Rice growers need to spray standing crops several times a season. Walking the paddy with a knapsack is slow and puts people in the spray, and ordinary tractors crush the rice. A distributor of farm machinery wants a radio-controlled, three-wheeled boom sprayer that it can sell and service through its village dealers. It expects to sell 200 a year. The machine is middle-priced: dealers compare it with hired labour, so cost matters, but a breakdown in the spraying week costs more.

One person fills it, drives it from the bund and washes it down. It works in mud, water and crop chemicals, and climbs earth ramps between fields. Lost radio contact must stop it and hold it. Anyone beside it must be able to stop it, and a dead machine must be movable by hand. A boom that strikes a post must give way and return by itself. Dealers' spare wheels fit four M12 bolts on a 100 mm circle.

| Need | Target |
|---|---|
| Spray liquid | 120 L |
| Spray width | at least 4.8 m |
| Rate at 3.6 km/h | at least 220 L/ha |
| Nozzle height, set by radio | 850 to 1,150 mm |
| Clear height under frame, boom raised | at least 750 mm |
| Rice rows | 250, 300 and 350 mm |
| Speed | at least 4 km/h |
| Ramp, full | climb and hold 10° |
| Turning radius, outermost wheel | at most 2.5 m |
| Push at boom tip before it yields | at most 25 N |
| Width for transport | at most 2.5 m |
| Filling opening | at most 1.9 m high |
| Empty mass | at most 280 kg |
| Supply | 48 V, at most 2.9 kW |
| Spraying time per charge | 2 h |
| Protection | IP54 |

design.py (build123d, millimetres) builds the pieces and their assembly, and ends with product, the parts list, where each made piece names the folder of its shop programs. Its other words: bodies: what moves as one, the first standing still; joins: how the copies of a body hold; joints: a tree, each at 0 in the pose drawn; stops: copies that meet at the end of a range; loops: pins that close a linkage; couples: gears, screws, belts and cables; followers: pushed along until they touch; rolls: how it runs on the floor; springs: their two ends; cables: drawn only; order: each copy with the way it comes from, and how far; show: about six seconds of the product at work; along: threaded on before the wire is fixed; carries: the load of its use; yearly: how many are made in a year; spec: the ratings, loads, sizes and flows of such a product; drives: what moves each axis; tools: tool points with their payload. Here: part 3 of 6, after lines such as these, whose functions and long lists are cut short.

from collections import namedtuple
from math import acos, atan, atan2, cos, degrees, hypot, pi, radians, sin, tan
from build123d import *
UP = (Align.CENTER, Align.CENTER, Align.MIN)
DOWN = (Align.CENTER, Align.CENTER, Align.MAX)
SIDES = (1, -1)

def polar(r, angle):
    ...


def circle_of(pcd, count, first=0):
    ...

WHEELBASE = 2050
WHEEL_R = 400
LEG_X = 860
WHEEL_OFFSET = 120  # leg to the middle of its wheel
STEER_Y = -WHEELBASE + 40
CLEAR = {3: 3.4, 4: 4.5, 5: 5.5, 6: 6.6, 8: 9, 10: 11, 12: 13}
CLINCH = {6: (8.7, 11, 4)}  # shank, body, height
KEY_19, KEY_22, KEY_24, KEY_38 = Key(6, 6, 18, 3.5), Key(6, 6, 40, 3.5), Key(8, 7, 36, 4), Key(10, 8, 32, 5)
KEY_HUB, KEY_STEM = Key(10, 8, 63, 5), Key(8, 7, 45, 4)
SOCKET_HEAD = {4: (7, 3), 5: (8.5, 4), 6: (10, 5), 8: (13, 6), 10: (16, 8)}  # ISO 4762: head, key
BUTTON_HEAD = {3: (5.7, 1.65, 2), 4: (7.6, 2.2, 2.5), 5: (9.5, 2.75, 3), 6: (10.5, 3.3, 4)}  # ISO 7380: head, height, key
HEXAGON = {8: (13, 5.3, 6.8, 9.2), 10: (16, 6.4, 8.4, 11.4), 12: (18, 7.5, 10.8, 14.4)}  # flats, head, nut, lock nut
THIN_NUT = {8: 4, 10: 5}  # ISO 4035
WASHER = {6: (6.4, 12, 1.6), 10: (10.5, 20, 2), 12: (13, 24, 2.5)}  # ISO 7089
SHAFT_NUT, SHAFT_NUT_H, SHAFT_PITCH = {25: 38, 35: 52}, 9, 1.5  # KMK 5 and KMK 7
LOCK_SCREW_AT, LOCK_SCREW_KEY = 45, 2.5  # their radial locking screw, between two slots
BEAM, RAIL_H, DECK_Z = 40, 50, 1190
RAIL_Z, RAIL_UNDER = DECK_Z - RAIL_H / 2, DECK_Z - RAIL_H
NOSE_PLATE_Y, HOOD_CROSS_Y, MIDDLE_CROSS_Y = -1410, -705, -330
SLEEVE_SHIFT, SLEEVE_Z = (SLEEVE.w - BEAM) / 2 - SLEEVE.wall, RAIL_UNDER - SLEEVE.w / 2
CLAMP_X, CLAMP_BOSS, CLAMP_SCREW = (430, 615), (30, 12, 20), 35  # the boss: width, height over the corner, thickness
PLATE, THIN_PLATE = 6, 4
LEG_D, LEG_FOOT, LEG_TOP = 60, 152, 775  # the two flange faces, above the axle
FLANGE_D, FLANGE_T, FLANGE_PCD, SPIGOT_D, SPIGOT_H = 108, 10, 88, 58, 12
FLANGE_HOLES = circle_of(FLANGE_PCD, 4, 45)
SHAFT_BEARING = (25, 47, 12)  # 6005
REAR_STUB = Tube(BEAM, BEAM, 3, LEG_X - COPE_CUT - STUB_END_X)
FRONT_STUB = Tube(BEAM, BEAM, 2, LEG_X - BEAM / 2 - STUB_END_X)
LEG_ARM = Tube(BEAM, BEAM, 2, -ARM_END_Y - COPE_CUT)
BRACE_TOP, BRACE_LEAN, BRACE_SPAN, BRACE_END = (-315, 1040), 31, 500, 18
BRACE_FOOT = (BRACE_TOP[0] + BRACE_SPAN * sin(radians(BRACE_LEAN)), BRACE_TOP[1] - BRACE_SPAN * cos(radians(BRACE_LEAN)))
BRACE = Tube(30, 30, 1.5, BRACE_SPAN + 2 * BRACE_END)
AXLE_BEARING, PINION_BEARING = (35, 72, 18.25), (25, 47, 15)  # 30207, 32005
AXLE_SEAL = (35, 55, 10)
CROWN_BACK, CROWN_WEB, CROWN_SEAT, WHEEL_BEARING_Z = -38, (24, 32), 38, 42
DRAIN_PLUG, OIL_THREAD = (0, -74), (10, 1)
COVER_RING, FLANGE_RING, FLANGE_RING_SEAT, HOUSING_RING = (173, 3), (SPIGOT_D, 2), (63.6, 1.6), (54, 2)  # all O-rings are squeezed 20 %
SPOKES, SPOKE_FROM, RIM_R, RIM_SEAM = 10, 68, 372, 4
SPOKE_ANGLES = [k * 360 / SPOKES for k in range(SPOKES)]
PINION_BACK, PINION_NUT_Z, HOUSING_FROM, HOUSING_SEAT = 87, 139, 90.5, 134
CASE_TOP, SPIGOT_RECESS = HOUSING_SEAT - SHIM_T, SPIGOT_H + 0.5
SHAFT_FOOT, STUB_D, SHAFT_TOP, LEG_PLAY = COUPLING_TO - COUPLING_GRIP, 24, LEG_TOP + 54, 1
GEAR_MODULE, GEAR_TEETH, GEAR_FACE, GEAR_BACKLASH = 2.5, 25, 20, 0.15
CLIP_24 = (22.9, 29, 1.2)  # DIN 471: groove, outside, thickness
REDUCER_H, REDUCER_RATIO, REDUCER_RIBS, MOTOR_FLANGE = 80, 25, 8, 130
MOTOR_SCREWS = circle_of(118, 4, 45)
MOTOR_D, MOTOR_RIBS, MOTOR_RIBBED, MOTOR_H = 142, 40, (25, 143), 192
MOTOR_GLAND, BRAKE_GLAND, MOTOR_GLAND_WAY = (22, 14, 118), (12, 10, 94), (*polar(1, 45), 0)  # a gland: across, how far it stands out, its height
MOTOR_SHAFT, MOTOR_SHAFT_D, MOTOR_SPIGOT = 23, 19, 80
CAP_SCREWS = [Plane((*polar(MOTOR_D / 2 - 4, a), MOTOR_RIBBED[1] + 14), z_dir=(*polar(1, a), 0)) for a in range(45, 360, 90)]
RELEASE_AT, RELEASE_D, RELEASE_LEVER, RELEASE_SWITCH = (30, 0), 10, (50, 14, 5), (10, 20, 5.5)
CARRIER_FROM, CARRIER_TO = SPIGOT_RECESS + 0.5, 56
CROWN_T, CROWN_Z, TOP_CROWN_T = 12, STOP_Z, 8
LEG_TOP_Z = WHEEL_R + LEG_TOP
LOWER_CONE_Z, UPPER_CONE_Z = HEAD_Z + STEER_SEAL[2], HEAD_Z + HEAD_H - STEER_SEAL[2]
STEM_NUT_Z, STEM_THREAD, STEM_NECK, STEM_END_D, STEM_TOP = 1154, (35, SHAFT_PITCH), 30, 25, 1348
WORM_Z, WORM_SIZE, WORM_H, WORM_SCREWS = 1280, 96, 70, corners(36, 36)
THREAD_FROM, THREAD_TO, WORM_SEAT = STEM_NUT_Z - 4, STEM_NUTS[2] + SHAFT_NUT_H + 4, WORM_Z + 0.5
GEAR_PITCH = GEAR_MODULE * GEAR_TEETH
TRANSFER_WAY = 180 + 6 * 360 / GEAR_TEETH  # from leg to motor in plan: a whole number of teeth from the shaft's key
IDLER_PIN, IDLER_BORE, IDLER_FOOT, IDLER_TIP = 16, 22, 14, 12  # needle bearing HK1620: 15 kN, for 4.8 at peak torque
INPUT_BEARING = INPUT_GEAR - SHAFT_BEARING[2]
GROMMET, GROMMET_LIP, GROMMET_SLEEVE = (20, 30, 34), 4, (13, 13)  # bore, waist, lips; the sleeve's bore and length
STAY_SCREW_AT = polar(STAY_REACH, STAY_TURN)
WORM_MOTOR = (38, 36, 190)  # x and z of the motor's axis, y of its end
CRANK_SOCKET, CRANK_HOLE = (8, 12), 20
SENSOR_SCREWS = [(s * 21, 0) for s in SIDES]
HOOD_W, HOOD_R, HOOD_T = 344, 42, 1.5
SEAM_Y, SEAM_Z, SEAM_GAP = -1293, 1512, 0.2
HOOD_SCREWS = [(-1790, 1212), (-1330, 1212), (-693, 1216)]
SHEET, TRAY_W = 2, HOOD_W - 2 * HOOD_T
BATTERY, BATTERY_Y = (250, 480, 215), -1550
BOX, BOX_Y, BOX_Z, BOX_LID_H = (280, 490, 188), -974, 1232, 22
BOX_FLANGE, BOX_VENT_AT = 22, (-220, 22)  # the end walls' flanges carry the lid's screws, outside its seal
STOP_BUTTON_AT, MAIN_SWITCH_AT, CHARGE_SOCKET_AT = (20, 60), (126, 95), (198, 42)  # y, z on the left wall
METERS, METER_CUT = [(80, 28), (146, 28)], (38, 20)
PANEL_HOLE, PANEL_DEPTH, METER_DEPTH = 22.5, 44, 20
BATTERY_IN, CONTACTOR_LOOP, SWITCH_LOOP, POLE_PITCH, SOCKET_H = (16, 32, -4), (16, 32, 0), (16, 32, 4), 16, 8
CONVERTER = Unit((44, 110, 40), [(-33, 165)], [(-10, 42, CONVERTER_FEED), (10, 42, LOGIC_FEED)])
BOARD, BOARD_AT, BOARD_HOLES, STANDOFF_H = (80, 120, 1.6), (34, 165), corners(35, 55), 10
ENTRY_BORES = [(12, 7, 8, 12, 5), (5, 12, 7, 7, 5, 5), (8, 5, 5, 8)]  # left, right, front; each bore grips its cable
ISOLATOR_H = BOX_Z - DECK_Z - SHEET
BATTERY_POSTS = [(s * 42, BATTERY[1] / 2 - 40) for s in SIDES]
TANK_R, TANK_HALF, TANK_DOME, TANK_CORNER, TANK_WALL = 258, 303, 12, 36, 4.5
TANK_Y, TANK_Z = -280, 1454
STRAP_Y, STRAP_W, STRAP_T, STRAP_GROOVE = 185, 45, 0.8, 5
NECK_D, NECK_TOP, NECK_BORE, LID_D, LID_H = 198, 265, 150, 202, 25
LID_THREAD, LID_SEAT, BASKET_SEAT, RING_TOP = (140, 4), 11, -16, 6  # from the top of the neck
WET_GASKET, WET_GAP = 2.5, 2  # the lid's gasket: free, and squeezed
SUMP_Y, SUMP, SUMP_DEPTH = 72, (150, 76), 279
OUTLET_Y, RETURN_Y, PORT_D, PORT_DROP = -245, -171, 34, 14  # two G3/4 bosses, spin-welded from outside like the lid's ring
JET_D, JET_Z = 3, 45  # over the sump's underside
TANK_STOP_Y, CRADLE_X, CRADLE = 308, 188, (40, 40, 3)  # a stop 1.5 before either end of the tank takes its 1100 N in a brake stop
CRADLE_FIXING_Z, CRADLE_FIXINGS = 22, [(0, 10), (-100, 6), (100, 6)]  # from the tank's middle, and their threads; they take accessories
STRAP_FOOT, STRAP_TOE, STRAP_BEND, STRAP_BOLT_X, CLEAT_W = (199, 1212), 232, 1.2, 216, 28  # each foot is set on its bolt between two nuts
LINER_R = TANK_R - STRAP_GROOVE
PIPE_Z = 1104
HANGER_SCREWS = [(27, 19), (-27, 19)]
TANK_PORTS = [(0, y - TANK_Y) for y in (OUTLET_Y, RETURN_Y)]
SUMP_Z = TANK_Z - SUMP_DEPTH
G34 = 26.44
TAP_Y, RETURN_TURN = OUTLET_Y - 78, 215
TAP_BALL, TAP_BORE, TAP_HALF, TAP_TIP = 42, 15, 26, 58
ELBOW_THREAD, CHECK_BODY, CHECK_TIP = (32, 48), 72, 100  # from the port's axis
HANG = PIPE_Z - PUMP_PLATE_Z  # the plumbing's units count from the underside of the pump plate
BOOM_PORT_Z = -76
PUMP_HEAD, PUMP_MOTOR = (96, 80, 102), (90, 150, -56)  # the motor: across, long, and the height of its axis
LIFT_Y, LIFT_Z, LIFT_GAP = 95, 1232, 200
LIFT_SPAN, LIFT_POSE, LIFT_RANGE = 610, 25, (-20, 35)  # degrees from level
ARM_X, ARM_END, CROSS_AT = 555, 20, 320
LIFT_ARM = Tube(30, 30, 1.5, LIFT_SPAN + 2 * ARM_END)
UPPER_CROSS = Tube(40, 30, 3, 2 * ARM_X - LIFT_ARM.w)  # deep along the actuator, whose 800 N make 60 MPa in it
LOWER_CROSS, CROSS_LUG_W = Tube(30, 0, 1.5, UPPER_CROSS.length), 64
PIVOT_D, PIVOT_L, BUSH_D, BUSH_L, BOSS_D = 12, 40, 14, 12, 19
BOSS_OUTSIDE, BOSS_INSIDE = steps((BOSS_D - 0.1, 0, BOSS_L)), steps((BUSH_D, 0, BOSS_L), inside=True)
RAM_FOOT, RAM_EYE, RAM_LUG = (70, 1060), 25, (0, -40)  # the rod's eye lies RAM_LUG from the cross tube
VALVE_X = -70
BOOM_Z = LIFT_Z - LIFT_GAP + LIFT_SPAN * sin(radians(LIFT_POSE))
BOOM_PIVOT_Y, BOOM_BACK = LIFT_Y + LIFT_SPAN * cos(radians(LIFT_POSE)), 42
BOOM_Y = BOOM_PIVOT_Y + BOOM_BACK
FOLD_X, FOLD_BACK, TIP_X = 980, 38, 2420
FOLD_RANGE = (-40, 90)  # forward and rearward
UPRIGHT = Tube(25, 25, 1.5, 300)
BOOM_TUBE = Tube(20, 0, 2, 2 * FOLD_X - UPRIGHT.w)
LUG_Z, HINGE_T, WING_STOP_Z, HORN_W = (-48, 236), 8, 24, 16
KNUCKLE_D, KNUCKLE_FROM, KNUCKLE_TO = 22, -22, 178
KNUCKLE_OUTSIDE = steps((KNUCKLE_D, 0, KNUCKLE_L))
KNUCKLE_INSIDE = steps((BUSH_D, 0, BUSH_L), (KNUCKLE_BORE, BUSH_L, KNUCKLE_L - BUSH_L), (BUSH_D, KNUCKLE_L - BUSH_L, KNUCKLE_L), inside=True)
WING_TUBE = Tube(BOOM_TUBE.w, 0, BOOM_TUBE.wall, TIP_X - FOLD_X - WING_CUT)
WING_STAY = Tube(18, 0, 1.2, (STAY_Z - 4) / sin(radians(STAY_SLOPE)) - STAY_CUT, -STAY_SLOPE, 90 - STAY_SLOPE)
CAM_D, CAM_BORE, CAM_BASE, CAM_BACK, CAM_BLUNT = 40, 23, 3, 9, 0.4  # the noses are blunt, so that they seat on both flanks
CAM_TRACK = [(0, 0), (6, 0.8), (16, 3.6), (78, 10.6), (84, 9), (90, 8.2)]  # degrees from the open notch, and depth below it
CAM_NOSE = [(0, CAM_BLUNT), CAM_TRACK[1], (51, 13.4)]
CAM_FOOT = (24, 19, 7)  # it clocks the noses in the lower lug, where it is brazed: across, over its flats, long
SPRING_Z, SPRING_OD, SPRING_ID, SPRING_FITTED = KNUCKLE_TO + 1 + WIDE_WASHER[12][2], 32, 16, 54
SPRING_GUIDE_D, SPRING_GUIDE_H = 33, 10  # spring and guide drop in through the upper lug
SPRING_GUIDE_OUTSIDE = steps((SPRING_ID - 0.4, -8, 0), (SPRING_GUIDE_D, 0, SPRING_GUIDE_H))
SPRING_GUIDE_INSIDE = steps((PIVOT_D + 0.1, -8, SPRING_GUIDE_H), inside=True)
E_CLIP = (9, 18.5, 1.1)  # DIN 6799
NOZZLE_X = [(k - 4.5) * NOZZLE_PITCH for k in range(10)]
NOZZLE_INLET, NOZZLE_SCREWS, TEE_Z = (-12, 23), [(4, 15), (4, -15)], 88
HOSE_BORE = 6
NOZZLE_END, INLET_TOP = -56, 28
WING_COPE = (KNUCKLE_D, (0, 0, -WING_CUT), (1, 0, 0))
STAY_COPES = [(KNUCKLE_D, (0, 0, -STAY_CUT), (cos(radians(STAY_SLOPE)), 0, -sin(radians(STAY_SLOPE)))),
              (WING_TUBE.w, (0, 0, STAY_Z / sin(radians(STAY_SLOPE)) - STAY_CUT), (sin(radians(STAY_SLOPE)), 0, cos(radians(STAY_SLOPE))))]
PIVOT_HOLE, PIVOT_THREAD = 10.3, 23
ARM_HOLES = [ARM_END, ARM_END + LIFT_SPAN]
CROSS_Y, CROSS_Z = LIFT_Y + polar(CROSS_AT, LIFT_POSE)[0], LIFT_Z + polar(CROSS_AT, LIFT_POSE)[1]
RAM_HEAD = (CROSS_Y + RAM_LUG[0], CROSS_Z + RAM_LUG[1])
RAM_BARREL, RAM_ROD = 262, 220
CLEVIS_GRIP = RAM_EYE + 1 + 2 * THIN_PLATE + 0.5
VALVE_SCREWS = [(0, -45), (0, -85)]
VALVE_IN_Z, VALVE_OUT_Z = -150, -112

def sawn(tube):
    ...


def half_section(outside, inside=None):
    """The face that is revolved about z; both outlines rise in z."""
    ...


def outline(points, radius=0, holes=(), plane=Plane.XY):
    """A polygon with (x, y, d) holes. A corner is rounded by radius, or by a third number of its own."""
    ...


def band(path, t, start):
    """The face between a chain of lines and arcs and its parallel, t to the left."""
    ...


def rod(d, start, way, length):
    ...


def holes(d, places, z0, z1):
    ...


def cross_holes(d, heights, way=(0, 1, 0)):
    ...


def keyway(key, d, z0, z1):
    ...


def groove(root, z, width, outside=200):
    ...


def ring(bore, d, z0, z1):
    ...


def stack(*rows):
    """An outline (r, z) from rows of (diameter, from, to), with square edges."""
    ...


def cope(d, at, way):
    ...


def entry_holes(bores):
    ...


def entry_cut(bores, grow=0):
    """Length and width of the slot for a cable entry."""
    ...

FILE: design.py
# ================================================================ tank; its axis is y
def tank_body(inset=0):
    """The tank's outside, or the face that lies inset within it."""
    r, end = TANK_R - inset, TANK_HALF - inset
    ramp = 1.5 * STRAP_GROOVE
    edge = STRAP_W / 2 + 2 + inset * tan(atan(STRAP_GROOVE / ramp) / 2)
    with BuildPart() as p:
        with BuildSketch() as half:
            with BuildLine():
                seat = [(r, STRAP_Y - edge - ramp), (r - STRAP_GROOVE, STRAP_Y - edge), (r - STRAP_GROOVE, STRAP_Y + edge), (r, STRAP_Y + edge + ramp)]
                Polyline((0, end + TANK_DOME), (0, 0), (r, 0), *seat, (r, end))
                TangentArc((0, end + TANK_DOME), (r, end), tangent=(1, 0))
            make_face()
            fillet(half.vertices().sort_by_distance((r, end, 0))[0], TANK_CORNER - inset)
            mirror(about=Plane.XZ)
        revolve(axis=Axis.Y)
        neck_r, neck_top = NECK_D / 2 - inset, NECK_TOP - inset
        revolve(outline([(0, TANK_R - 40), (neck_r, TANK_R - 40), (neck_r, neck_top, 6 - inset), (0, neck_top)], plane=Plane.XZ), Axis.Z)
        with BuildSketch(Plane.XY.offset(-SUMP_DEPTH + inset)):
            with Locations((0, SUMP_Y)):
                SlotOverall(SUMP[0] - 2 * inset, SUMP[1] - 2 * inset, rotation=90)
        extrude(amount=45)
        fillet(p.faces().sort_by(Axis.Z)[0].edges(), 10 - inset)
        if inset:  # the wall flows round the roots of neck and sump
            on_shell = p.edges().filter_by(lambda e: abs(hypot((e @ 0.4).X, (e @ 0.4).Z) - r) < 0.01)
            fillet(on_shell.filter_by(lambda e: abs(e.center().Z) > 0.8 * r and e.bounding_box().size.Y > 1), inset)
    return p.part


def make_tank():
    with BuildPart() as p:
        add(tank_body())
        add(tank_body(TANK_WALL), mode=Mode.SUBTRACT)
        add(holes(NECK_BORE, [(0, 0)], TANK_R, NECK_TOP) + holes(PORT_D, TANK_PORTS, -SUMP_DEPTH, -TANK_R), mode=Mode.SUBTRACT)
    return p.part


def make_tank_strap():
    """Over the tank, then down and inward to a foot on either side."""
    foot = Vector(STRAP_FOOT[0], STRAP_FOOT[1] - TANK_Z)
    leave = degrees(atan2(foot.Y, foot.X) + acos(LINER_R / foot.length))
    touch, toe = Vector(*polar(LINER_R, leave)), Vector(STRAP_TOE, foot.Y)
    flip = lambda v: Vector(-v.X, v.Y)
    with BuildPart() as p:
        with BuildSketch(Plane.XZ):
            with BuildLine(mode=Mode.PRIVATE) as inside:
                FilletPolyline(flip(toe), flip(foot), flip(touch), radius=STRAP_BEND + STRAP_T)
                ThreePointArc(flip(touch), (0, LINER_R), touch)
                FilletPolyline(touch, foot, toe, radius=STRAP_BEND + STRAP_T)
            add(band(inside.line, STRAP_T, flip(toe)))
        extrude(amount=STRAP_W / 2, both=True)
        add(holes(CLEAR[8], [(s * STRAP_BOLT_X, 0) for s in SIDES], foot.Y, foot.Y + STRAP_T), mode=Mode.SUBTRACT)
    return p.part


def make_strap_cleat():
    with BuildPart() as p:
        with BuildSketch():
            RectangleRounded(CLEAT_W, STRAP_W, 2)
            Circle(CLEAR[8] / 2, mode=Mode.SUBTRACT)
        extrude(amount=THIN_PLATE)
    return p.part


# ================================================================ lift and boom
def make_lift_arm():
    with BuildPart() as p:
        add(sawn(LIFT_ARM))
        add(cross_holes(BOSS_D, ARM_HOLES), mode=Mode.SUBTRACT)
    return p.part


def make_arm_boss():
    with BuildPart() as p:
        revolve(half_section(BOSS_OUTSIDE, BOSS_INSIDE), Axis.Z)
    return p.part


def make_upper_cross_tube():
    return sawn(UPPER_CROSS)


def make_lower_cross_tube():
    return sawn(LOWER_CROSS)


def hanging_plate(reach, r, bores):
    """From the upper cross tube, which passes through it; it tapers down to a round end."""
    spread = degrees(acos((CROSS_LUG_W / 2 - r) / reach)) - 90
    (x0, y0), (x1, y1) = polar(CROSS_LUG_W / 2, spread), polar(r, spread)
    with BuildPart() as p:
        with BuildSketch():
            Circle(CROSS_LUG_W / 2)
            with Locations((0, -reach)):
                Circle(r)
            add(outline([(x0, y0), (-x0, y0), (-x1, y1 - reach), (x1, y1 - reach)]))
            RectangleRounded(UPPER_CROSS.w + 0.4, UPPER_CROSS.h + 0.4, 2 * UPPER_CROSS.wall, rotation=LIFT_POSE, mode=Mode.SUBTRACT)
        extrude(amount=THIN_PLATE)
        add(bores, mode=Mode.SUBTRACT)
    return p.part


def make_rod_lug():
    return hanging_plate(-RAM_LUG[1], 18, holes(PIVOT_D + 0.2, [RAM_LUG], 0, THIN_PLATE))


def make_valve_hanger():
    return hanging_plate(-VALVE_SCREWS[1][1], 18, holes(CLEAR[6], VALVE_SCREWS, 0, THIN_PLATE))


def make_boom_tube():
    return sawn(BOOM_TUBE)


def make_boom_cheek():
    """From the lower pivot; both boom tubes pass through it."""
    back, top = BOOM_BACK + 17, LIFT_GAP + 17
    with BuildPart() as p:
        extrude(outline([(-16, -17, 12), (back, -17, 12), (back, top, 12), (-16, top, 12), (-16, LIFT_GAP - 15, 12), (back - 26, LIFT_GAP - 40, 12),
                         (back - 26, 40, 12), (-16, 15, 12)],
                        holes=[(x, z, d) for z in (0, LIFT_GAP) for x, d in ((0, PIVOT_HOLE), (BOOM_BACK, BOOM_TUBE.w + 0.3))]), PLATE)
    return p.part


def make_boom_upright():
    return sawn(UPRIGHT)


def cam_foot(play=0):
    with BuildSketch() as foot:
        Circle((CAM_FOOT[0] + play) / 2)
        Rectangle(CAM_D, CAM_FOOT[1] + play, mode=Mode.INTERSECT)
    return foot.sketch


def make_hinge_lug(keyed=False):
    """From the wing's pin."""
    face, r = UPRIGHT.w / 2 - FOLD_BACK, 23
    with BuildPart() as p:
        with BuildSketch():
            add(outline([(-10, face), (10, face), (r, -12, 10), (r, r, r - 2), (-r, r, r - 2), (-r, -12, 10)]))
            add(cam_foot(0.4) if keyed else Circle(SPRING_GUIDE_D / 2 + 0.15, mode=Mode.PRIVATE), mode=Mode.SUBTRACT)
        extrude(amount=HINGE_T)
    return p.part


def make_keyed_lug():
    return make_hinge_lug(keyed=True)


def cam_cutters(profile, way):
    """What lies above (way = 1) or below a face cam with two like lobes; its profile is mirrored about the first point."""
    def section(angle, depth):
        ends = [polar(r, angle) for r in (CAM_BORE / 2 - 2, CAM_D / 2 + 2)]
        return Wire.make_polygon([(*ends[0], -depth), (*ends[1], -depth), (*ends[1], way * 20), (*ends[0], way * 20)])

    return [Solid.make_loft([section(lobe + s * (a + (b - a) * k / 4), u + (v - u) * k / 4) for k in range(5)])
            for lobe in (0, 180) for s in SIDES for (a, u), (b, v) in zip(profile, profile[1:])]


def make_cam_nose():
    """From the bottom of the notch that its two noses stand in."""
    high = CAM_NOSE[-1][1]
    with BuildPart() as p:
        revolve(half_section(stack((CAM_D, -high - CAM_BASE, 1)), stack((PIVOT_D + 0.5, -high - CAM_BASE, -high), (CAM_BORE, -high, 1))), Axis.Z)
        add(cam_cutters([*CAM_NOSE, (90, high)], 1), mode=Mode.SUBTRACT)
        extrude(Pos(0, 0, -high - CAM_BASE) * cam_foot(), -CAM_FOOT[2])
        Hole(PIVOT_D / 2 + 0.25)
    return p.part


def make_cam_track():
    """From the bottom of the notch in which the open wing stands."""
    with BuildPart() as p:
        revolve(ring(KNUCKLE_D + 0.4, CAM_D, -CAM_NOSE[-1][1], CAM_BACK), Axis.Z)
        add(cam_cutters(CAM_TRACK, -1), mode=Mode.SUBTRACT)
    return p.part


def make_spring_guide():
    """From the spring's upper end."""
    with BuildPart() as p:
        revolve(half_section(SPRING_GUIDE_OUTSIDE, SPRING_GUIDE_INSIDE), Axis.Z)
    return p.part


def make_wing_knuckle():
    with BuildPart() as p:
        revolve(half_section(KNUCKLE_OUTSIDE, KNUCKLE_INSIDE), Axis.Z)
    return p.part


def make_wing_stop():
    """One horn meets the upright when the wing is pushed right forward, the other when it is folded."""
    flank_, horn, r = UPRIGHT.w / 2, FOLD_BACK + 4, 22
    with BuildPart() as p:
        with BuildSketch():
            Circle(r)
            for s, end in zip(SIDES, FOLD_RANGE):
                points = [(s * flank_, -horn), (s * (flank_ + HORN_W), -horn, 4), (s * (flank_ + HORN_W), 0, 12), (s * flank_, HORN_W)]
                add(outline(points[::s]).rotate(Axis.Z, -end))
            Circle(KNUCKLE_D / 2 + 0.1, mode=Mode.SUBTRACT)
        extrude(amount=HINGE_T)
    return p.part


def make_wing_tube():
    with BuildPart() as p:
        add(sawn(WING_TUBE))
        add(cope(*WING_COPE), mode=Mode.SUBTRACT)
    return p.part


def make_wing_stay():
    with BuildPart() as p:
        add(sawn(WING_STAY))
        add([cope(*end) for end in STAY_COPES], mode=Mode.SUBTRACT)
    return p.part


# ================================================================ standard parts
def hexagon(flats, z0, z1):
    with BuildPart() as p:
        with BuildSketch(Plane.XY.offset(z0)):
            RegularPolygon(flats / 2, 6, major_radius=False)
        extrude(amount=z1 - z0)
    return p.part


def turned(*rows, bore=0):
    """A plain round part from rows of (diameter, from, to)."""
    with BuildPart() as p:
        revolve(half_section(stack(*rows), stack((bore, rows[0][1], rows[-1][2]))), Axis.Z)
    return p.part


def shank(m, length):
    return [(m / 2 - 0.6, -length), (m / 2, 0.6 - length), (m / 2, 0)]


def make_cap_screw(m=6, length=20):
    head, key = SOCKET_HEAD[m]
    with BuildPart() as p:
        revolve(half_section([*shank(m, length), (head / 2, 0), (head / 2, 0.9 * m), (head / 2 - 0.09 * m, m)]), Axis.Z)
        add(hexagon(key, 0.45 * m, m), mode=Mode.SUBTRACT)
    return p.part


def make_button_screw(m=6, length=12):
    head, high, key = BUTTON_HEAD[m]
    with BuildPart() as p:
        revolve(half_section([*shank(m, length), (head / 2, 0), (head / 2, 0.15 * high), (0.4 * head, 0.6 * high), (0.23 * head, high)]), Axis.Z)
        add(hexagon(key, 0.4 * high, high), mode=Mode.SUBTRACT)
    return p.part

def make_bolt(m=10, length=30):
    with BuildPart() as p:
        revolve(half_section(shank(m, length)), Axis.Z)
        add(hexagon(HEXAGON[m][0], 0, HEXAGON[m][1]))
    return p.part


def make_nut(m=10, locking=True, thin=False):
    flats, _, high, overall = HEXAGON[m]
    with BuildPart() as p:
        add(hexagon(flats, 0, THIN_NUT[m] if thin else high))
        if locking:
            Cylinder(0.47 * flats, overall, align=UP)
        Hole(m / 2)
    return p.part


def make_washer(size=WASHER[6]):
    bore, d, t = size
    return turned((d, 0, t), bore=bore)


def make_clinch_nut(m=6):
    neck, body, high = CLINCH[m]
    return turned((neck, -0.9, 0), (body, 0, high), bore=m)


def make_shoulder_screw(d=PIVOT_D, length=PIVOT_L, thread=PIVOT_THREAD, m=10):
    """From its shoulder's end."""
    with BuildPart() as p:
        revolve(half_section([*shank(m, thread), *stack((d - 0.04, 0, length), (1.5 * d, length, length + 0.7 * d))]), Axis.Z)
        add(hexagon(d / 2, length + 0.3 * d, length + d), mode=Mode.SUBTRACT)
    return p.part


def make_key(key=KEY_24):
    """From the floor of its keyway, which faces +x."""
    with BuildPart() as p:
        with BuildSketch(Plane.YZ):
            SlotOverall(key.length, key.w, rotation=90)
        extrude(amount=key.h)
    return p.part


def make_circlip():
    bore, d, t = CLIP_24
    with BuildPart() as p:
        revolve(ring(bore, d, 0, t), Axis.Z)
        add(Solid.make_box(d, 2.5, t, Plane((-d, -1.25, 0))), mode=Mode.SUBTRACT)
    return p.part


def make_e_clip():
    bore, d, t = E_CLIP
    with BuildPart() as p:
        revolve(ring(bore, d, 0, t), Axis.Z)
        Box(d, 0.85 * bore, t, align=(Align.MIN, Align.CENTER, Align.MIN), mode=Mode.SUBTRACT)
    return p.part


def make_ball_bearing(inner=True):
    """The balls and seals are drawn with the outer ring"""
    bore, d, width = SHAFT_BEARING
    if inner:
        return turned((32, 0, width), bore=bore)
    with BuildPart() as p:
        revolve(half_section(stack((d, 0, width)), stack((41, 0, 0.3), (32.2, 0.3, width - 0.3), (41, width - 0.3, width))), Axis.Z)
    return p.part


def make_taper_roller(size=AXLE_BEARING, cone=True):
    """The cone with its rollers stands on z = 0; the cup's back is at the top."""
    bore, d, width = size
    wide, narrow, rib = d / 2 - 2.5, d / 2 - 6.5 if d > 50 else d / 2 - 5, bore / 2 + 6
    with BuildPart() as p:
        if cone:
            revolve(half_section([(rib, 0), (rib, 1.5), (wide - 0.1, 3.5), (narrow + 0.3, width - 1.5)],
                                 stack((bore, 0, width - 1.5))), Axis.Z)
        else:
            revolve(half_section(stack((d, 3.5, width)), [(wide, 3.5), (narrow, width)]), Axis.Z)
    return p.part


def make_lip_seal(size=AXLE_SEAL):
    """Its rubber jacket is 0.3 over the bore that it is pressed into."""
    bore, d, width = size[0], size[1] + 0.3, size[2]
    with BuildPart() as p:
        revolve(outline([(bore / 2, 1), (bore / 2 + 2, 1), (bore / 2 + 2.5, width - 2), (d / 2 - 2, width - 2), (d / 2 - 2, 0), (d / 2, 0), (d / 2, width),
                         (bore / 2 + 1, width), (bore / 2, 3)], plane=Plane.XZ), Axis.Z)
    return p.part


def make_o_ring(size=COVER_RING):
    with BuildPart() as p:
        Torus(sum(size) / 2, size[1] / 2)
    return p.part


def make_shaft_nut(thread=STEM_THREAD[0]):
    with BuildPart() as p:
        revolve(ring(thread, SHAFT_NUT[thread], 0, SHAFT_NUT_H), Axis.Z)
        with PolarLocations(SHAFT_NUT[thread] / 2, 4):
            Box(4, 5, SHAFT_NUT_H, align=UP, mode=Mode.SUBTRACT)
        screw = Plane((*polar(SHAFT_NUT[thread] / 2, LOCK_SCREW_AT), SHAFT_NUT_H / 2), z_dir=(*polar(1, LOCK_SCREW_AT), 0))
        add(screw.location * hexagon(LOCK_SCREW_KEY, -2.5, 1), mode=Mode.SUBTRACT)
    return p.part


def make_oil_plug():
    with BuildPart() as p:
        add(turned((OIL_THREAD[0], -8, 0), (14, 0, 4)))
        add(hexagon(5, -1, 4), mode=Mode.SUBTRACT)
    return p.part


def make_grommet():
    """From the underside of the plate that it sits in."""
    return turned((GROMMET[2], -GROMMET_LIP, 0), (GROMMET[1], 0, PLATE), (GROMMET[2], PLATE, PLATE + GROMMET_LIP), bore=GROMMET[0])


def make_pivot_bush():
    """From the underside of its flange."""
    return turned((BUSH_D + 0.08, 1 - BUSH_L, 0), (20, 0, 1), bore=PIVOT_D + 0.06)


def make_needle_bearing():
    """As it is in its housing."""
    return turned((IDLER_BORE + 0.03, 0, GEAR_FACE), bore=IDLER_PIN + 0.035)


def make_die_spring():
    """At its fitted length."""
    return turned((SPRING_OD, 0, SPRING_FITTED), bore=SPRING_ID)


def make_clevis_pin():
    with BuildPart() as p:
        add(turned((PIVOT_D - 0.05, -CLEVIS_GRIP - 5, 0), (18, 0, 3)))
        add(groove(E_CLIP[0], -CLEVIS_GRIP - E_CLIP[2] - 0.05, E_CLIP[2] + 0.05), mode=Mode.SUBTRACT)
    return p.part


def make_square_plug(tube=LEG_ARM):
    inner = tube.w - 2 * tube.wall
    with BuildPart() as p:
        with BuildSketch():
            RectangleRounded(tube.w, tube.w, 2 * tube.wall)
        extrude(amount=3)
        with BuildSketch():
            RectangleRounded(inner, inner, tube.wall)
            RectangleRounded(inner - 4, inner - 4, 1, mode=Mode.SUBTRACT)
        extrude(amount=-11)
    return p.part


def make_round_plug():
    return turned((WING_TUBE.w - 2 * WING_TUBE.wall + 0.5, -10, 0), (WING_TUBE.w, 0, 3))


def make_hood_plug():
    """From the hood's outer face; it shuts the hole for the crank."""
    return turned((CRANK_HOLE + 3, -HOOD_T - 2.5, -HOOD_T), (CRANK_HOLE, -HOOD_T, 0), (CRANK_HOLE + 8, 0, 2.5))


def make_pin_cap():
    """From the underside of the bolt's head, which it grips."""
    flats, head = HEXAGON[12][:2]
    with BuildPart() as p:
        add(turned((25, 0.5, 22)))
        fillet(p.edges().sort_by(Axis.Z)[-1], 8)
        add([hexagon(flats - 0.4, 0, head), turned((flats - 4, head, 17))], mode=Mode.SUBTRACT)
    return p.part


# ================================================================ bought drives
def make_motor_stator():
    """From its flange."""
    r, (z0, z1) = MOTOR_D / 2, MOTOR_RIBBED
    with BuildPart() as p:
        revolve(half_section(stack((MOTOR_SPIGOT - 0.05, -3, 0), (MOTOR_FLANGE + 4, 0, z0), (MOTOR_D, z0, z1), (MOTOR_D - 6, z1, z1 + 20)),
                             stack((25.1, -3, 18), (76, 18, z1 - 8), (20.1, z1 - 8, z1), (118, z1, z1 + 20))), Axis.Z)
        with PolarLocations(r, MOTOR_RIBS, 4.5):
            with Locations((0, 0, z0)):
                Box(6, 4.5, z1 - z0, align=UP, mode=Mode.SUBTRACT)
        with PolarLocations(r, 4):
            with Locations((0, 0, 8)):
                Box(22, 64, 14, align=UP, mode=Mode.SUBTRACT)
        with PolarLocations(r, 4):  # tie bolts, each through a lug at either end
            add([rod(6, (0, 0, 0), (0, 0, 1), z1), rod(12, (0, 0, 0), (0, 0, 1), 8), rod(12, (0, 0, z1 - 10), (0, 0, 1), 10), hexagon(10, -4, 0)])
        add([rod(8, seat.origin, seat.z_dir, 8) for seat in CAP_SCREWS])
        add([rod(d, Vector(MOTOR_GLAND_WAY) * (r - 5) + Vector(0, 0, z), MOTOR_GLAND_WAY, out + 5) for d, out, z in (MOTOR_GLAND, BRAKE_GLAND)])
        add(holes(6, MOTOR_SCREWS, 0, 14), mode=Mode.SUBTRACT)
    return p.part


def make_motor_cap():
    z1 = MOTOR_RIBBED[1]
    with BuildPart() as p:
        add(turned((MOTOR_D + 2, z1, MOTOR_H)))
        fillet(p.edges().filter_by(GeomType.CIRCLE).sort_by(Axis.Z)[-1], 12)
        add(turned((MOTOR_D - 6, z1, MOTOR_H - 10), (MOTOR_D - 24, MOTOR_H - 10, MOTOR_H - 3)), mode=Mode.SUBTRACT)
        add([rod(8, seat.origin, seat.z_dir, 8) for seat in CAP_SCREWS], mode=Mode.SUBTRACT)
        add(holes(RELEASE_D + 0.2, [RELEASE_AT], z1, MOTOR_H), mode=Mode.SUBTRACT)
    return p.part


def make_motor_rotor():
    z1 = MOTOR_RIBBED[1]
    with BuildPart() as p:
        add(turned((MOTOR_SHAFT_D - 0.02, -MOTOR_SHAFT, -3), (25, -3, 18.2), (75, 18.2, z1 - 8.2), (20, z1 - 8.2, z1 + 36)))
        add(Pos(MOTOR_SHAFT_D / 2 - KEY_19.sunk, 0, -13) * make_key(KEY_19))
    return p.part


def make_motor_brake():
    """With the lever that releases it by hand, and the switch that the lever's spindle works."""
    z1, (length, w, t) = MOTOR_RIBBED[1], RELEASE_LEVER
    with BuildPart() as p:
        add(turned((104, z1, z1 + 6), (96, z1 + 6, z1 + 40), bore=20.4))
        add(holes(RELEASE_D, [RELEASE_AT], z1 + 40, MOTOR_H + 2))
        with Locations((RELEASE_AT[0] - (RELEASE_D + RELEASE_SWITCH[0]) / 2 + 1, RELEASE_AT[1], z1 + 40)):
            Box(*RELEASE_SWITCH, align=UP)
        with BuildSketch(Plane.XY.offset(MOTOR_H + 2)):
            with Locations((RELEASE_AT[0] - (length - w) / 2, RELEASE_AT[1])):
                SlotOverall(length, w)
        extrude(amount=t)
    return p.part


def make_reducer_case():
    """From its output face, which takes the leg's spigot."""
    with BuildPart() as p:
        revolve(half_section([(FLANGE_D / 2, 0), (FLANGE_D / 2, 22), (FLANGE_D / 2 - 3, 26), (48, 28), (48, 36), (52.5, 48), (52.5, REDUCER_H - 10),
                              (MOTOR_FLANGE / 2, REDUCER_H - 10), (MOTOR_FLANGE / 2, REDUCER_H)],
                             stack((SPIGOT_D, 0, SPIGOT_RECESS), (45.1, SPIGOT_RECESS, 32), (82, 32, CARRIER_TO + 0.2),
                                   (30.1, CARRIER_TO + 0.2, REDUCER_H - 4), (MOTOR_SPIGOT, REDUCER_H - 4, REDUCER_H))), Axis.Z)
        rib = outline([(46, 24), (52, 24), (MOTOR_FLANGE / 2 - 1, REDUCER_H - 10), (46, REDUCER_H - 10)], plane=Plane.XZ.offset(-2.5))
        with PolarLocations(0, REDUCER_RIBS, 180 / REDUCER_RIBS):
            add(Solid.extrude(rib.face(), (0, -5, 0)))
        add(holes(10, FLANGE_HOLES, 0, 23) + holes(CLEAR[6], MOTOR_SCREWS, REDUCER_H - 10, REDUCER_H), mode=Mode.SUBTRACT)
    return p.part


def make_reducer_carrier():
    with BuildPart() as p:
        add(turned((45, CARRIER_FROM, 32.1), (80, 32.1, CARRIER_TO)))
        add([rod(STUB_D, (0, 0, 0), (0, 0, 1), CARRIER_TO - 1), keyway(KEY_24, STUB_D, 0, CARRIER_TO - 1)], mode=Mode.SUBTRACT)
    return p.part


def make_reducer_sun():
    with BuildPart() as p:
        add(turned((30, CARRIER_TO + 0.2, REDUCER_H - 3)))
        add([rod(MOTOR_SHAFT_D, (0, 0, 0), (0, 0, 1), REDUCER_H), keyway(KEY_19, MOTOR_SHAFT_D, 0, REDUCER_H)], mode=Mode.SUBTRACT)
    return p.part


def make_worm_case():
    x, z, end = WORM_MOTOR
    with BuildPart() as p:
        with BuildSketch():
            RectangleRounded(WORM_SIZE, WORM_SIZE, 12)
        extrude(amount=WORM_H + 6)
        add([rod(46, (x, -WORM_SIZE / 2, z), (0, 1, 0), WORM_SIZE), rod(66, (x, WORM_SIZE / 2, z), (0, 1, 0), end - WORM_SIZE / 2)])
        add(turned((40.1, 0, 12), (70, 12, 58), (40.1, 58, WORM_H + 0.2), (14, WORM_H + 0.2, WORM_H + 6)), mode=Mode.SUBTRACT)
        add(holes(8, WORM_SCREWS, 0, 16) + holes(4, SENSOR_SCREWS, WORM_H - 4, WORM_H + 6), mode=Mode.SUBTRACT)
        # the worm's free end is drawn with the case
        add(Plane((x, -WORM_SIZE / 2, z), z_dir=(0, 1, 0)).location * hexagon(CRANK_SOCKET[0], 0, CRANK_SOCKET[1]), mode=Mode.SUBTRACT)
    return p.part


def make_worm_wheel():
    """The hollow output; the pip on top is the magnet that the angle sensor reads."""
    with BuildPart() as p:
        add(turned((40, WORM_SEAT - WORM_Z, 12.1), (69, 12.1, 57.9), (40, 57.9, WORM_H), (10, WORM_H, WORM_H + 5)))
        add([rod(STEM_END_D, (0, 0, 0), (0, 0, 1), WORM_H - 1), keyway(KEY_STEM, STEM_END_D, 0, WORM_H - 4)], mode=Mode.SUBTRACT)
    return p.part


def make_angle_sensor():
    with BuildPart() as p:
        with BuildSketch():
            SlotOverall(54, 20)
            with Locations(SENSOR_SCREWS):
                Circle(CLEAR[4] / 2, mode=Mode.SUBTRACT)
        extrude(amount=4)
        Cylinder(15, 22, align=UP)
    return p.part


def make_ram_body():
    """From its eye, whose pin lies along x; the motor is on -y."""
    with BuildPart() as p:
        add(rod(26, (-RAM_EYE / 2, 0, 0), (1, 0, 0), RAM_EYE))
        Box(RAM_EYE, 26, 48, align=UP)
        with BuildSketch(Plane.XY.offset(48)):
            with Locations((0, -21)):
                SlotCenterToCenter(42, 44, rotation=90)
        extrude(amount=38)
        add([rod(36, (0, 0, 86), (0, 0, 1), RAM_BARREL - 86), rod(40, (0, -42, 86), (0, 0, 1), 72)])
        add([rod(20.1, (0, 0, 70), (0, 0, 1), RAM_BARREL), rod(PIVOT_D + 0.1, (-RAM_EYE, 0, 0), (1, 0, 0), 2 * RAM_EYE)], mode=Mode.SUBTRACT)
    return p.part


def make_ram_rod():
    """From its eye."""
    with BuildPart() as p:
        Cylinder(10, RAM_ROD, align=DOWN)
        add(rod(24, (-RAM_EYE / 2, 0, 0), (1, 0, 0), RAM_EYE))
        add(rod(PIVOT_D + 0.1, (-RAM_EYE, 0, 0), (1, 0, 0), 2 * RAM_EYE), mode=Mode.SUBTRACT)
    return p.part


# ================================================================ bought electrics
def make_battery():
    with BuildPart() as p:
        Box(*BATTERY, align=UP)
        fillet(p.edges().filter_by(Axis.Z), 10)
        add(holes(18, BATTERY_POSTS, BATTERY[2], BATTERY[2] + 18))
    return p.part


def make_box_unit(unit=CONVERTER, fins=0):
    """A driver, converter, contactor, fuse block or receiver."""
    x, y, h = unit.size
    with BuildPart() as p:
        Box(x, y, h, align=UP)
        chamfer(p.edges().filter_by(Axis.Y).group_by(Axis.Z)[-1], 2)
        if fins:
            with Locations((0, -24, h - 8)):
                with GridLocations((x - 16) / (fins - 1), 0, fins, 1):
                    Box(4, y, 8, align=UP, mode=Mode.SUBTRACT)
        with BuildSketch(Plane.XY.offset(h)):
            for u, v, (w, deep, key) in unit.sockets:
                with Locations((u, v)):
                    RectangleRounded(w, deep, 2) if deep else Circle(w / 2)
                with Locations((u + key, v)):
                    Rectangle(3, (deep or w) / 2 + 1.5, align=(Align.CENTER, Align.MIN))
        extrude(amount=SOCKET_H)
        add(holes(5, [(0, s * (y / 2 - 10)) for s in SIDES], 0, 10), mode=Mode.SUBTRACT)
    return p.part


def make_panel_part(head=(40, 22), depth=PANEL_DEPTH):
    """A stop button, switch or socket for a 22 mm hole, from the panel's face."""
    with BuildPart() as p:
        add(turned((22, -depth, 0), (29, 0, 4), (0.6 * head[0], 4, head[1] - 10), (head[0], head[1] - 10, head[1])))
        fillet(p.edges().filter_by(GeomType.CIRCLE).sort_by(Axis.Z)[-1], 4)
    return p.part


def make_panel_nut():
    return turned((29, 0, 7), bore=22)


def make_meter():
    with BuildPart() as p:
        Box(METER_CUT[0] + 5, METER_CUT[1] + 5, 3, align=UP)
        Box(METER_CUT[0] - 0.2, METER_CUT[1] - 0.2, METER_DEPTH, align=DOWN)
        with Locations((0, 0, -SHEET)):
            Box(METER_CUT[0] + 0.8, 8, 3, align=DOWN)
    return p.part


def make_cable_entry(bores=ENTRY_BORES[0]):
    """A split rubber plate with a groove for the sheet, whose underside is z = 0."""
    with BuildPart() as p:
        for grow, z0, z1 in ((6, -4, 0), (0, 0, SHEET), (4, SHEET, SHEET + 3)):
            with BuildSketch(Plane.XY.offset(z0)):
                SlotOverall(*entry_cut(bores, grow))
                for x, d in zip(entry_holes(bores), bores):
                    with Locations((x, 0)):
                        Circle(d / 2, mode=Mode.SUBTRACT)
            extrude(amount=z1 - z0)
    return p.part


def make_isolator():
    with BuildPart() as p:
        add(turned((6, -10, 0), (30, 0, ISOLATOR_H)))
        add(rod(6, (0, 0, ISOLATOR_H), (0, 0, -1), 12), mode=Mode.SUBTRACT)
    return p.part


def make_aerial():
    with BuildPart() as p:
        revolve(outline([(3, -10), (6, -10), (6, 0), (30, 0), (30, 5), (22, 13, 8), (0, 14), (0, 2), (3, 2)], plane=Plane.XZ), Axis.Z)
    return p.part


def make_flat_nut():
    """M12"""
    with BuildPart() as p:
        add(hexagon(17, 0, 4))
        Hole(6)
    return p.part


def make_box_vent():
    with BuildPart() as p:
        add([turned((12, -8, 0), (16, 4, 8)), hexagon(17, 0, 4)])
        add(turned((6, -8, 5)), mode=Mode.SUBTRACT)
    return p.part


# ================================================================ bought plumbing
def barb(bore, start, way, length=32):
    with BuildPart() as p:
        revolve(half_section([(bore / 2, 0), (bore / 2, length - 10), (bore / 2 + 0.8, length - 10), (bore / 2 - 0.5, length)]), Axis.Z)
    return Plane(start, z_dir=way).location * p.part


def make_lid_ring():
    """From the top of the neck, as are the lid and the basket."""
    r, bore = LID_THREAD[0] / 2, NECK_BORE / 2 - 0.3
    with BuildPart() as p:
        revolve(outline([(r - 6, BASKET_SEAT - 4), (bore, BASKET_SEAT - 4), (bore, 0), (92, 0), (92, RING_TOP), (r + 6, RING_TOP), (r + 6, LID_SEAT),
                         (r, LID_SEAT), (r, BASKET_SEAT), (r - 6, BASKET_SEAT)], plane=Plane.XZ), Axis.Z)
    return p.part


def make_tank_lid():
    r, rim, under = LID_THREAD[0] / 2, LID_D / 2, LID_SEAT + WET_GAP
    with BuildPart() as p:
        revolve(outline([(r - 9, BASKET_SEAT + 2), (r, BASKET_SEAT + 2), (r, under), (rim - 6, under), (rim - 6, 1), (rim, 1), (rim, LID_H, 5),
                         (60, LID_H), (56, LID_H - 2), (2, LID_H - 2), (2, LID_H - 5), (r - 9, LID_H - 5)], plane=Plane.XZ), Axis.Z)
        with PolarLocations(rim + 1, 24):
            Cylinder(4.5, LID_H, align=UP, mode=Mode.SUBTRACT)
    return p.part


def make_lid_gasket():
    return turned((LID_THREAD[0] + 12, 0, WET_GASKET), bore=LID_THREAD[0] - 1)


def make_fill_basket():
    """Its floor is a sieve."""
    flange, r, floor = LID_THREAD[0] / 2 - 0.15, LID_THREAD[0] / 2 - 7, -150
    with BuildPart() as p:
        revolve(outline([(0, floor), (r - 8, floor), (r, BASKET_SEAT), (flange, BASKET_SEAT), (flange, BASKET_SEAT + 2), (r - 2, BASKET_SEAT + 2),
                         (r - 10, floor + 2), (0, floor + 2)], plane=Plane.XZ), Axis.Z)
        add(holes(12, [(0, 0)] + circle_of(40, 6) + circle_of(80, 12), floor, floor + 2), mode=Mode.SUBTRACT)
    return p.part


def make_port_boss():
    """From the sump's underside."""
    return turned((38, -PORT_DROP, -5), (50, -5, 0), (PORT_D - 0.1, 0, TANK_WALL), bore=G34)


def make_port_elbow(outlet=True):
    """A swivel elbow to a thread on +x; it screws into a boss from below and seals on its own O-ring.
    The return carries the agitator, whose two jets sweep the tank's floor fore and aft."""
    drop, jets, bore = PIPE_Z - SUMP_Z, polar(1, 90 - RETURN_TURN), 16 if outlet else 12
    with BuildPart() as p:
        add([turned((34, drop - 17, -PORT_DROP), (G34, -PORT_DROP, 0)), hexagon(36, -PORT_DROP - 12, -PORT_DROP)])
        add(rod(G34, (0, 0, drop), (1, 0, 0), ELBOW_THREAD[1]))
        if not outlet:
            add(rod(20, (0, 0, 0), (0, 0, 1), JET_Z + 8))
        add([rod(bore, (0, 0, drop - 8), (0, 0, 1), JET_Z + 12 - drop), rod(bore if outlet else 9, (0, 0, drop), (1, 0, 0), ELBOW_THREAD[1]),
             rod(JET_D, Vector(*jets) * -12 + Vector(0, 0, JET_Z), (*jets, 0), 24)], mode=Mode.SUBTRACT)
    return p.part


def make_check_valve():
    """Along z from the return port's axis, with a 13 mm tail. Its poppet is drawn shut, without its spring"""
    with BuildPart() as p:
        add([hexagon(36, *ELBOW_THREAD), turned((32, ELBOW_THREAD[1], CHECK_BODY)), barb(13, (0, 0, CHECK_BODY), (0, 0, 1), CHECK_TIP - CHECK_BODY)])
        add(turned((G34, *ELBOW_THREAD), (20, ELBOW_THREAD[1], CHECK_BODY - 4), (9, CHECK_BODY - 4, CHECK_TIP)), mode=Mode.SUBTRACT)
        add(turned((5, CHECK_BODY - 18, CHECK_BODY - 7), (14, CHECK_BODY - 7, CHECK_BODY - 4)))
    return p.part


def make_tap_body():
    """Three-way ball valve, from its ball: G3/4 on -x, the pump's tail on +x and the drain's on +y; the stem points down."""
    tails, mouth = (Vector(1, 0, 0), Vector(0, 1, 0)), (-44, 0, 0)
    with BuildPart() as p:
        Box(*[2 * TAP_HALF] * 3)
        fillet(p.edges(), 8)
        add([rod(34, mouth, (1, 0, 0), 20), *(barb(19, way * TAP_HALF, way, TAP_TIP - TAP_HALF) for way in tails)])
        Sphere(TAP_BALL / 2, mode=Mode.SUBTRACT)
        add([rod(G34, mouth, (1, 0, 0), 16), rod(TAP_BORE, mouth, (1, 0, 0), 30), *(rod(TAP_BORE, way * 10, way, TAP_TIP) for way in tails),
             rod(10, (0, 0, -10), (0, 0, -1), TAP_HALF)], mode=Mode.SUBTRACT)
    return p.part


def make_tap_ball():
    """Bored as a T; each way shuts before the next one opens."""
    with BuildPart() as p:
        Sphere(TAP_BALL / 2 - 0.05)
        add(rod(9.9, (0, 0, 0), (0, 0, -1), TAP_HALF + 6))
        with Locations((22, 0, -TAP_HALF - 0.2)):
            Box(62, 16, 7, align=DOWN)
        add([rod(TAP_BORE, (-TAP_HALF, 0, 0), (1, 0, 0), 2 * TAP_HALF), rod(TAP_BORE - 0.2, (0, 0, 0), (0, -1, 0), TAP_HALF)], mode=Mode.SUBTRACT)
    return p.part


def make_strainer():
    """It draws at the front, and delivers on +x."""
    with BuildPart() as p:
        Box(70, 58, 56, align=DOWN)
        fillet(p.edges().filter_by(Axis.Z), 10)
        add(turned((36, -143, -128), (56, -128, -72), (58, -72, -56)))
        add([barb(19, (35, 0, HANG), (1, 0, 0)), barb(19, (0, -29, HANG), (0, -1, 0))])
        add([turned((48, -124, -20)), *(rod(15, (0, 0, HANG), way, 70) for way in ((1, 0, 0), (0, -1, 0))), *holes(6, HANGER_SCREWS, -15, 0)], mode=Mode.SUBTRACT)
    return p.part


def make_regulator():
    """Pressure screen, relief valve with its knob below, and a G1/4 gauge at the front; the surplus leaves on +x."""
    with BuildPart() as p:
        Box(70, 58, 92, align=DOWN)
        fillet(p.edges().filter_by(Axis.Z), 10)
        add(turned((34, -156, -140), (52, -140, -92)))
        add([barb(13, (s * 35, 0, HANG), (s, 0, 0), 28) for s in SIDES] + [barb(13, (0, 29, BOOM_PORT_Z), (0, 1, 0), 28)])
        add([rod(13, (0, -29, -82), (0, -1, 0), 8), rod(50, (0, -37, -82), (0, -1, 0), 22)])
        add([turned((40, -130, -20)), rod(9, (-70, 0, HANG), (1, 0, 0), 140), rod(9, (0, 0, BOOM_PORT_Z), (0, 1, 0), 60),
             *holes(6, HANGER_SCREWS, -15, 0)], mode=Mode.SUBTRACT)
    return p.part


def make_pump():
    """Diaphragm pump; it draws on +x."""
    (w, deep, h), (d, length, axis) = PUMP_HEAD, PUMP_MOTOR
    with BuildPart() as p:
        Box(w, deep, h, align=DOWN)
        fillet(p.edges().filter_by(Axis.Y), 12)
        add(rod(d, (0, deep / 2, axis), (0, 1, 0), length))
        add([barb(19, (w / 2, 0, HANG), (1, 0, 0)), barb(13, (-w / 2, 0, HANG), (-1, 0, 0), 28)])
        add([rod(9, (-w, 0, HANG), (1, 0, 0), w), rod(15, (0, 0, HANG), (1, 0, 0), w), *holes(6, HANGER_SCREWS, -15, 0)], mode=Mode.SUBTRACT)
    return p.part


def make_boom_valve():
    """Solenoid valve with a pressure sensor, from the cross tube; it lies on the hanger at x = 0."""
    with BuildPart() as p:
        with Locations((-18, 0, -30)):
            Box(36, 40, 140, align=DOWN)
        fillet(p.edges().filter_by(Axis.Z), 6)
        add([barb(13, (-36, 0, VALVE_IN_Z), (-1, 0, 0), 28), *(rod(13, (x, 20, VALVE_OUT_Z), (0, 1, 0), 14) for x in (-10, -26))])
        add([rod(9, (-18, 0, VALVE_IN_Z), (-1, 0, 0), 50), rod(22, (-18, 0, VALVE_IN_Z - 6), (0, 0, 1), 52),
             *(rod(8, (x, 0, VALVE_OUT_Z), (0, 1, 0), 40) for x in (-10, -26)),
             *(rod(6, (0, y, z), (-1, 0, 0), 14) for y, z in VALVE_SCREWS)], mode=Mode.SUBTRACT)
    return p.part


def make_nozzle_body():
    """From the boom's tube, which lies along x; the check valve's cap is on -x."""
    with BuildPart() as p:
        with Locations((4, 0, -0.5)):
            Box(16, 42, 16, align=DOWN)
        add(turned((16, NOZZLE_END - 8, NOZZLE_END - 6), (15, NOZZLE_END - 6, NOZZLE_END), (20, NOZZLE_END, -14)))
        add([rod(22, (0, 0, -32), (-1, 0, 0), 22), rod(34, (-22, 0, -32), (-1, 0, 0), 18),
             rod(14, (*NOZZLE_INLET, -39), (0, 0, 1), INLET_TOP + 39), rod(12, (NOZZLE_INLET[0], 0, -32), (0, 1, 0), NOZZLE_INLET[1])])
        add([rod(BOOM_TUBE.w, (-30, 0, 0), (1, 0, 0), 60), rod(8, (*NOZZLE_INLET, INLET_TOP - 14), (0, 0, 1), 14),
             rod(5, (*NOZZLE_INLET, -35), (0, 0, 1), 60), rod(5.5, (NOZZLE_INLET[0], 0, -32), (0, 1, 0), NOZZLE_INLET[1]),
             rod(12, (4, 0, -32), (-1, 0, 0), 30), rod(6, (0, 0, -32), (0, 0, -1), 40), *holes(4, NOZZLE_SCREWS, -13, 0)], mode=Mode.SUBTRACT)
    return p.part


def make_nozzle_clamp():
    with BuildPart() as p:
        with BuildSketch(Plane.YZ.offset(-3)):
            Circle(BOOM_TUBE.w / 2 + 1.1)
            Rectangle(42, 8, align=(Align.CENTER, Align.MIN))
            Circle(BOOM_TUBE.w / 2, mode=Mode.SUBTRACT)
        extrude(amount=14)
        split(bisect_by=Plane.XY.offset(0.5))
        add(holes(CLEAR[4], NOZZLE_SCREWS, 0, 8), mode=Mode.SUBTRACT)
    return p.part


def make_nozzle_cap():
    """Bayonet cap with a flat-fan tip."""
    with BuildPart() as p:
        add(turned((12, NOZZLE_END - 22, NOZZLE_END - 14), (24, NOZZLE_END - 14, NOZZLE_END)))
        with Locations((0, 0, NOZZLE_END - 2)):
            Box(4, 40, 12, align=DOWN)
        add(turned((1.2, NOZZLE_END - 22, NOZZLE_END - 19), (6, NOZZLE_END - 19, NOZZLE_END - 8), (16.1, NOZZLE_END - 8, NOZZLE_END - 6),
                   (15.1, NOZZLE_END - 6, NOZZLE_END)), mode=Mode.SUBTRACT)
    return p.part


def make_riser():
    return turned((8, INLET_TOP - 14, TEE_Z - 8), bore=HOSE_BORE)


def make_tee():
    with BuildPart() as p:
        add([rod(13, (-20, 0, 0), (1, 0, 0), 40), rod(12.5, (0, 0, 0), (0, 0, -1), 21)])
        add([rod(8, (-20, 0, 0), (1, 0, 0), 40), rod(8, (0, 0, -8), (0, 0, -1), 14), rod(HOSE_BORE, (0, 0, 0), (0, 0, -1), 9)], mode=Mode.SUBTRACT)
    return p.part


# ================================================================ places
X, Y, Z = Vector(1, 0, 0), Vector(0, 1, 0), Vector(0, 0, 1)
OVER = Rot(180, 0, 0)


def facing(origin, way, x=None):
    return Plane(origin, x_dir=x, z_dir=way).location


def lengthwise(x, y, z, t):
    """For a plate that stands fore and aft, with its middle at x."""
    return facing((x - t / 2, y, z), X, Y)


def crosswise(x, y, z, t, way=1):
    """For a plate that stands across the machine, with its middle at y."""
    return facing((x, y + way * t / 2, z), -Y * way, X * way)


def sloping(x, y, z, slope):
    return facing((x, y, z), (0, *polar(1, slope)), (0, *polar(1, slope + 90)))


def spanning(tube, y, z=RAIL_Z):
    return facing((-tube.length / 2, y, z), X, Y)


def level(places, z):
    return [Pos(x, y, z) for x, y in places]


def each(frames, *places):
    return [frame * place for frame in frames for place in places]


def seated(key, d, z):
    return Pos(d / 2 - key.sunk, 0, z)


def copies(piece, places):
    return [place * piece for place in places]


# The three legs: front, left, right, each with the side on which its wheel runs.
SITES = [(WHEEL_OFFSET, -WHEELBASE, -1), (LEG_X, 0, 1), (-LEG_X, 0, -1)]
LEGS = [Location((x, y, WHEEL_R), (0, 0, 90 - 90 * s)) for x, y, s in SITES]
HUBS = [leg * facing((0, 0, 0), X, Y) for leg in LEGS]
WHEELS = [hub * Pos(0, 0, WHEEL_OFFSET) for hub in HUBS]
SPOKE_SEATS = [Rot(0, 0, a) * facing((SPOKE_FROM, 0, 0), X) for a in SPOKE_ANGLES]
AXLE_BEARINGS = [Pos(0, 0, WHEEL_BEARING_Z), Pos(0, 0, CROWN_BACK) * OVER]
PINION_BEARINGS = [Pos(0, 0, PINION_BACK), Pos(0, 0, PINION_NUT_Z) * OVER]
LEG_FEET = [leg * Pos(0, 0, LEG_FOOT) * OVER for leg in LEGS]
LEG_TOPS = [Location((WHEEL_OFFSET, -WHEELBASE, LEG_TOP_Z), (0, 0, TRANSFER_WAY))] + [leg * Pos(0, 0, LEG_TOP) for leg in LEGS[1:]]
LEG_ENDS = [end for ends in zip(LEG_FEET, LEG_TOPS) for end in ends]
TRANSFER = LEG_TOPS[0] * Pos(0, 0, TOP_CROWN_T)
IDLER, INPUT = (Location((TRANSFER * Pos(k * GEAR_PITCH, 0, 0)).position, (0, 0, 180)) for k in (1, 2))
SHAFT_BEARINGS = [LEG_TOPS[0], INPUT * Pos(0, 0, INPUT_BEARING)]
REDUCERS = [TRANSFER * Pos(2 * GEAR_PITCH, 0, 0) * OVER, LEG_TOPS[1] * Rot(0, 0, 180), LEG_TOPS[2] * Rot(0, 0, 90)]
MOTORS = [reducer * Pos(0, 0, REDUCER_H) for reducer in REDUCERS]
STEM = Pos(0, STEER_Y, 0)
STEER_BEARINGS = [STEM * Pos(0, 0, LOWER_CONE_Z), STEM * Pos(0, 0, UPPER_CONE_Z) * OVER]
WORM = STEM * Pos(0, 0, WORM_Z)
STAY = STEM * Pos(*STAY_SCREW_AT, 0)
HOOD = Pos(0, SEAM_Y, SEAM_Z)
BOX_AT = Pos(0, BOX_Y, BOX_Z)
PANELS = [BOX_AT * facing((s * BOX[0] / 2, y, z), X * s, Y) for s, (y, z) in
          ((1, STOP_BUTTON_AT), (-1, STOP_BUTTON_AT), (1, MAIN_SWITCH_AT), (1, CHARGE_SOCKET_AT))]
METER_PANELS = [BOX_AT * facing((BOX[0] / 2, y, z), X, Y) for y, z in METERS]
VENT = BOX_AT * facing((BOX[0] / 2, *BOX_VENT_AT), X, Y)
BOARD_POSTS = [(BOARD_AT[0] + x, BOARD_AT[1] + y) for x, y in BOARD_HOLES]
TANK = Pos(0, TANK_Y, TANK_Z)
NECK = TANK * Pos(0, 0, NECK_TOP)
SADDLES = [TANK * Pos(0, s * STRAP_Y, 0) for s in SIDES]
STRAP_BOLTS = [(s * STRAP_BOLT_X, TANK_Y + k * STRAP_Y) for k in SIDES for s in SIDES]
CRADLE_BOLTS = [facing((s * CRADLE_X, TANK_Y, DECK_Z + CRADLE_FIXING_Z), X * s, Y) for s in SIDES]
PORTS = [Location((0, y, SUMP_Z), (0, 0, turn)) for y, turn in ((OUTLET_Y, -90), (RETURN_Y, RETURN_TURN))]
TAP_AT = Location((0, TAP_Y, PIPE_Z), (0, 0, -90))
ARMS = [Location((0, LIFT_Y, z), (LIFT_POSE, 0, 0)) for z in (LIFT_Z, LIFT_Z - LIFT_GAP)]
PIVOTS = [(s, (arm * Pos(s * ARM_X, reach, 0)).position) for arm in ARMS for s in SIDES for reach in (0, LIFT_SPAN)]
RAM_WAY = Vector(0, RAM_HEAD[0] - RAM_FOOT[0], RAM_HEAD[1] - RAM_FOOT[1]).normalized()
RAM = facing((0, *RAM_FOOT), RAM_WAY, X)
RAM_LUG_X = RAM_EYE / 2 + 0.5 + THIN_PLATE / 2
CLEVISES = [facing((RAM_LUG_X + THIN_PLATE / 2, *eye), X, Y) for eye in (RAM_FOOT, RAM_HEAD)]

VALVE = Pos(VALVE_X, CROSS_Y, CROSS_Z)
BOOM = Pos(0, BOOM_Y, BOOM_Z)
HINGES = [BOOM * Pos(s * FOLD_X, FOLD_BACK, 0) for s in SIDES]
WINGS = [hinge * Rot(0, 0, 90 - 90 * s) for hinge, s in zip(HINGES, SIDES)]
NOZZLES = [BOOM * Pos(x, FOLD_BACK * (abs(x) > FOLD_X), 0) for x in NOZZLE_X]
TRACKS = [(s, y) for s in SIDES for y in (0, MIDDLE_CROSS_Y)]
CLAMP_WAY = (Y - Z).normalized()
CLAMPS = [facing((s * x, y + SLEEVE_SHIFT, SLEEVE_Z), X * s, CLAMP_WAY) for s, y in TRACKS for x in CLAMP_X]
# From a sleeve's axis to the rounded corner of its stub, on which the screws bear
CLAMP_TIPS = [(BEAM / 2 - 2 * stub.wall - SLEEVE_SHIFT) * 2 ** 0.5 + 2 * stub.wall for s in SIDES for stub in (REAR_STUB, FRONT_STUB) for x in CLAMP_X]
BRACE_X = LEG_X + PLATE / 2 + BRACE.h / 2
BRACE_BOLTS = [(s, *bolt) for s in SIDES for bolt in (BRACE_TOP, BRACE_FOOT)]
HOOD_FIXINGS = [(s, y, z) for s in SIDES for y, z in HOOD_SCREWS]
HOOD_SEATS = [facing((s * HOOD_W / 2, y, z), X * s, Y * s) for s, y, z in HOOD_FIXINGS]
CLIP_SEATS, WASHER_SEATS = HOOD_SEATS[::3], HOOD_SEATS[1:3] + HOOD_SEATS[4:]
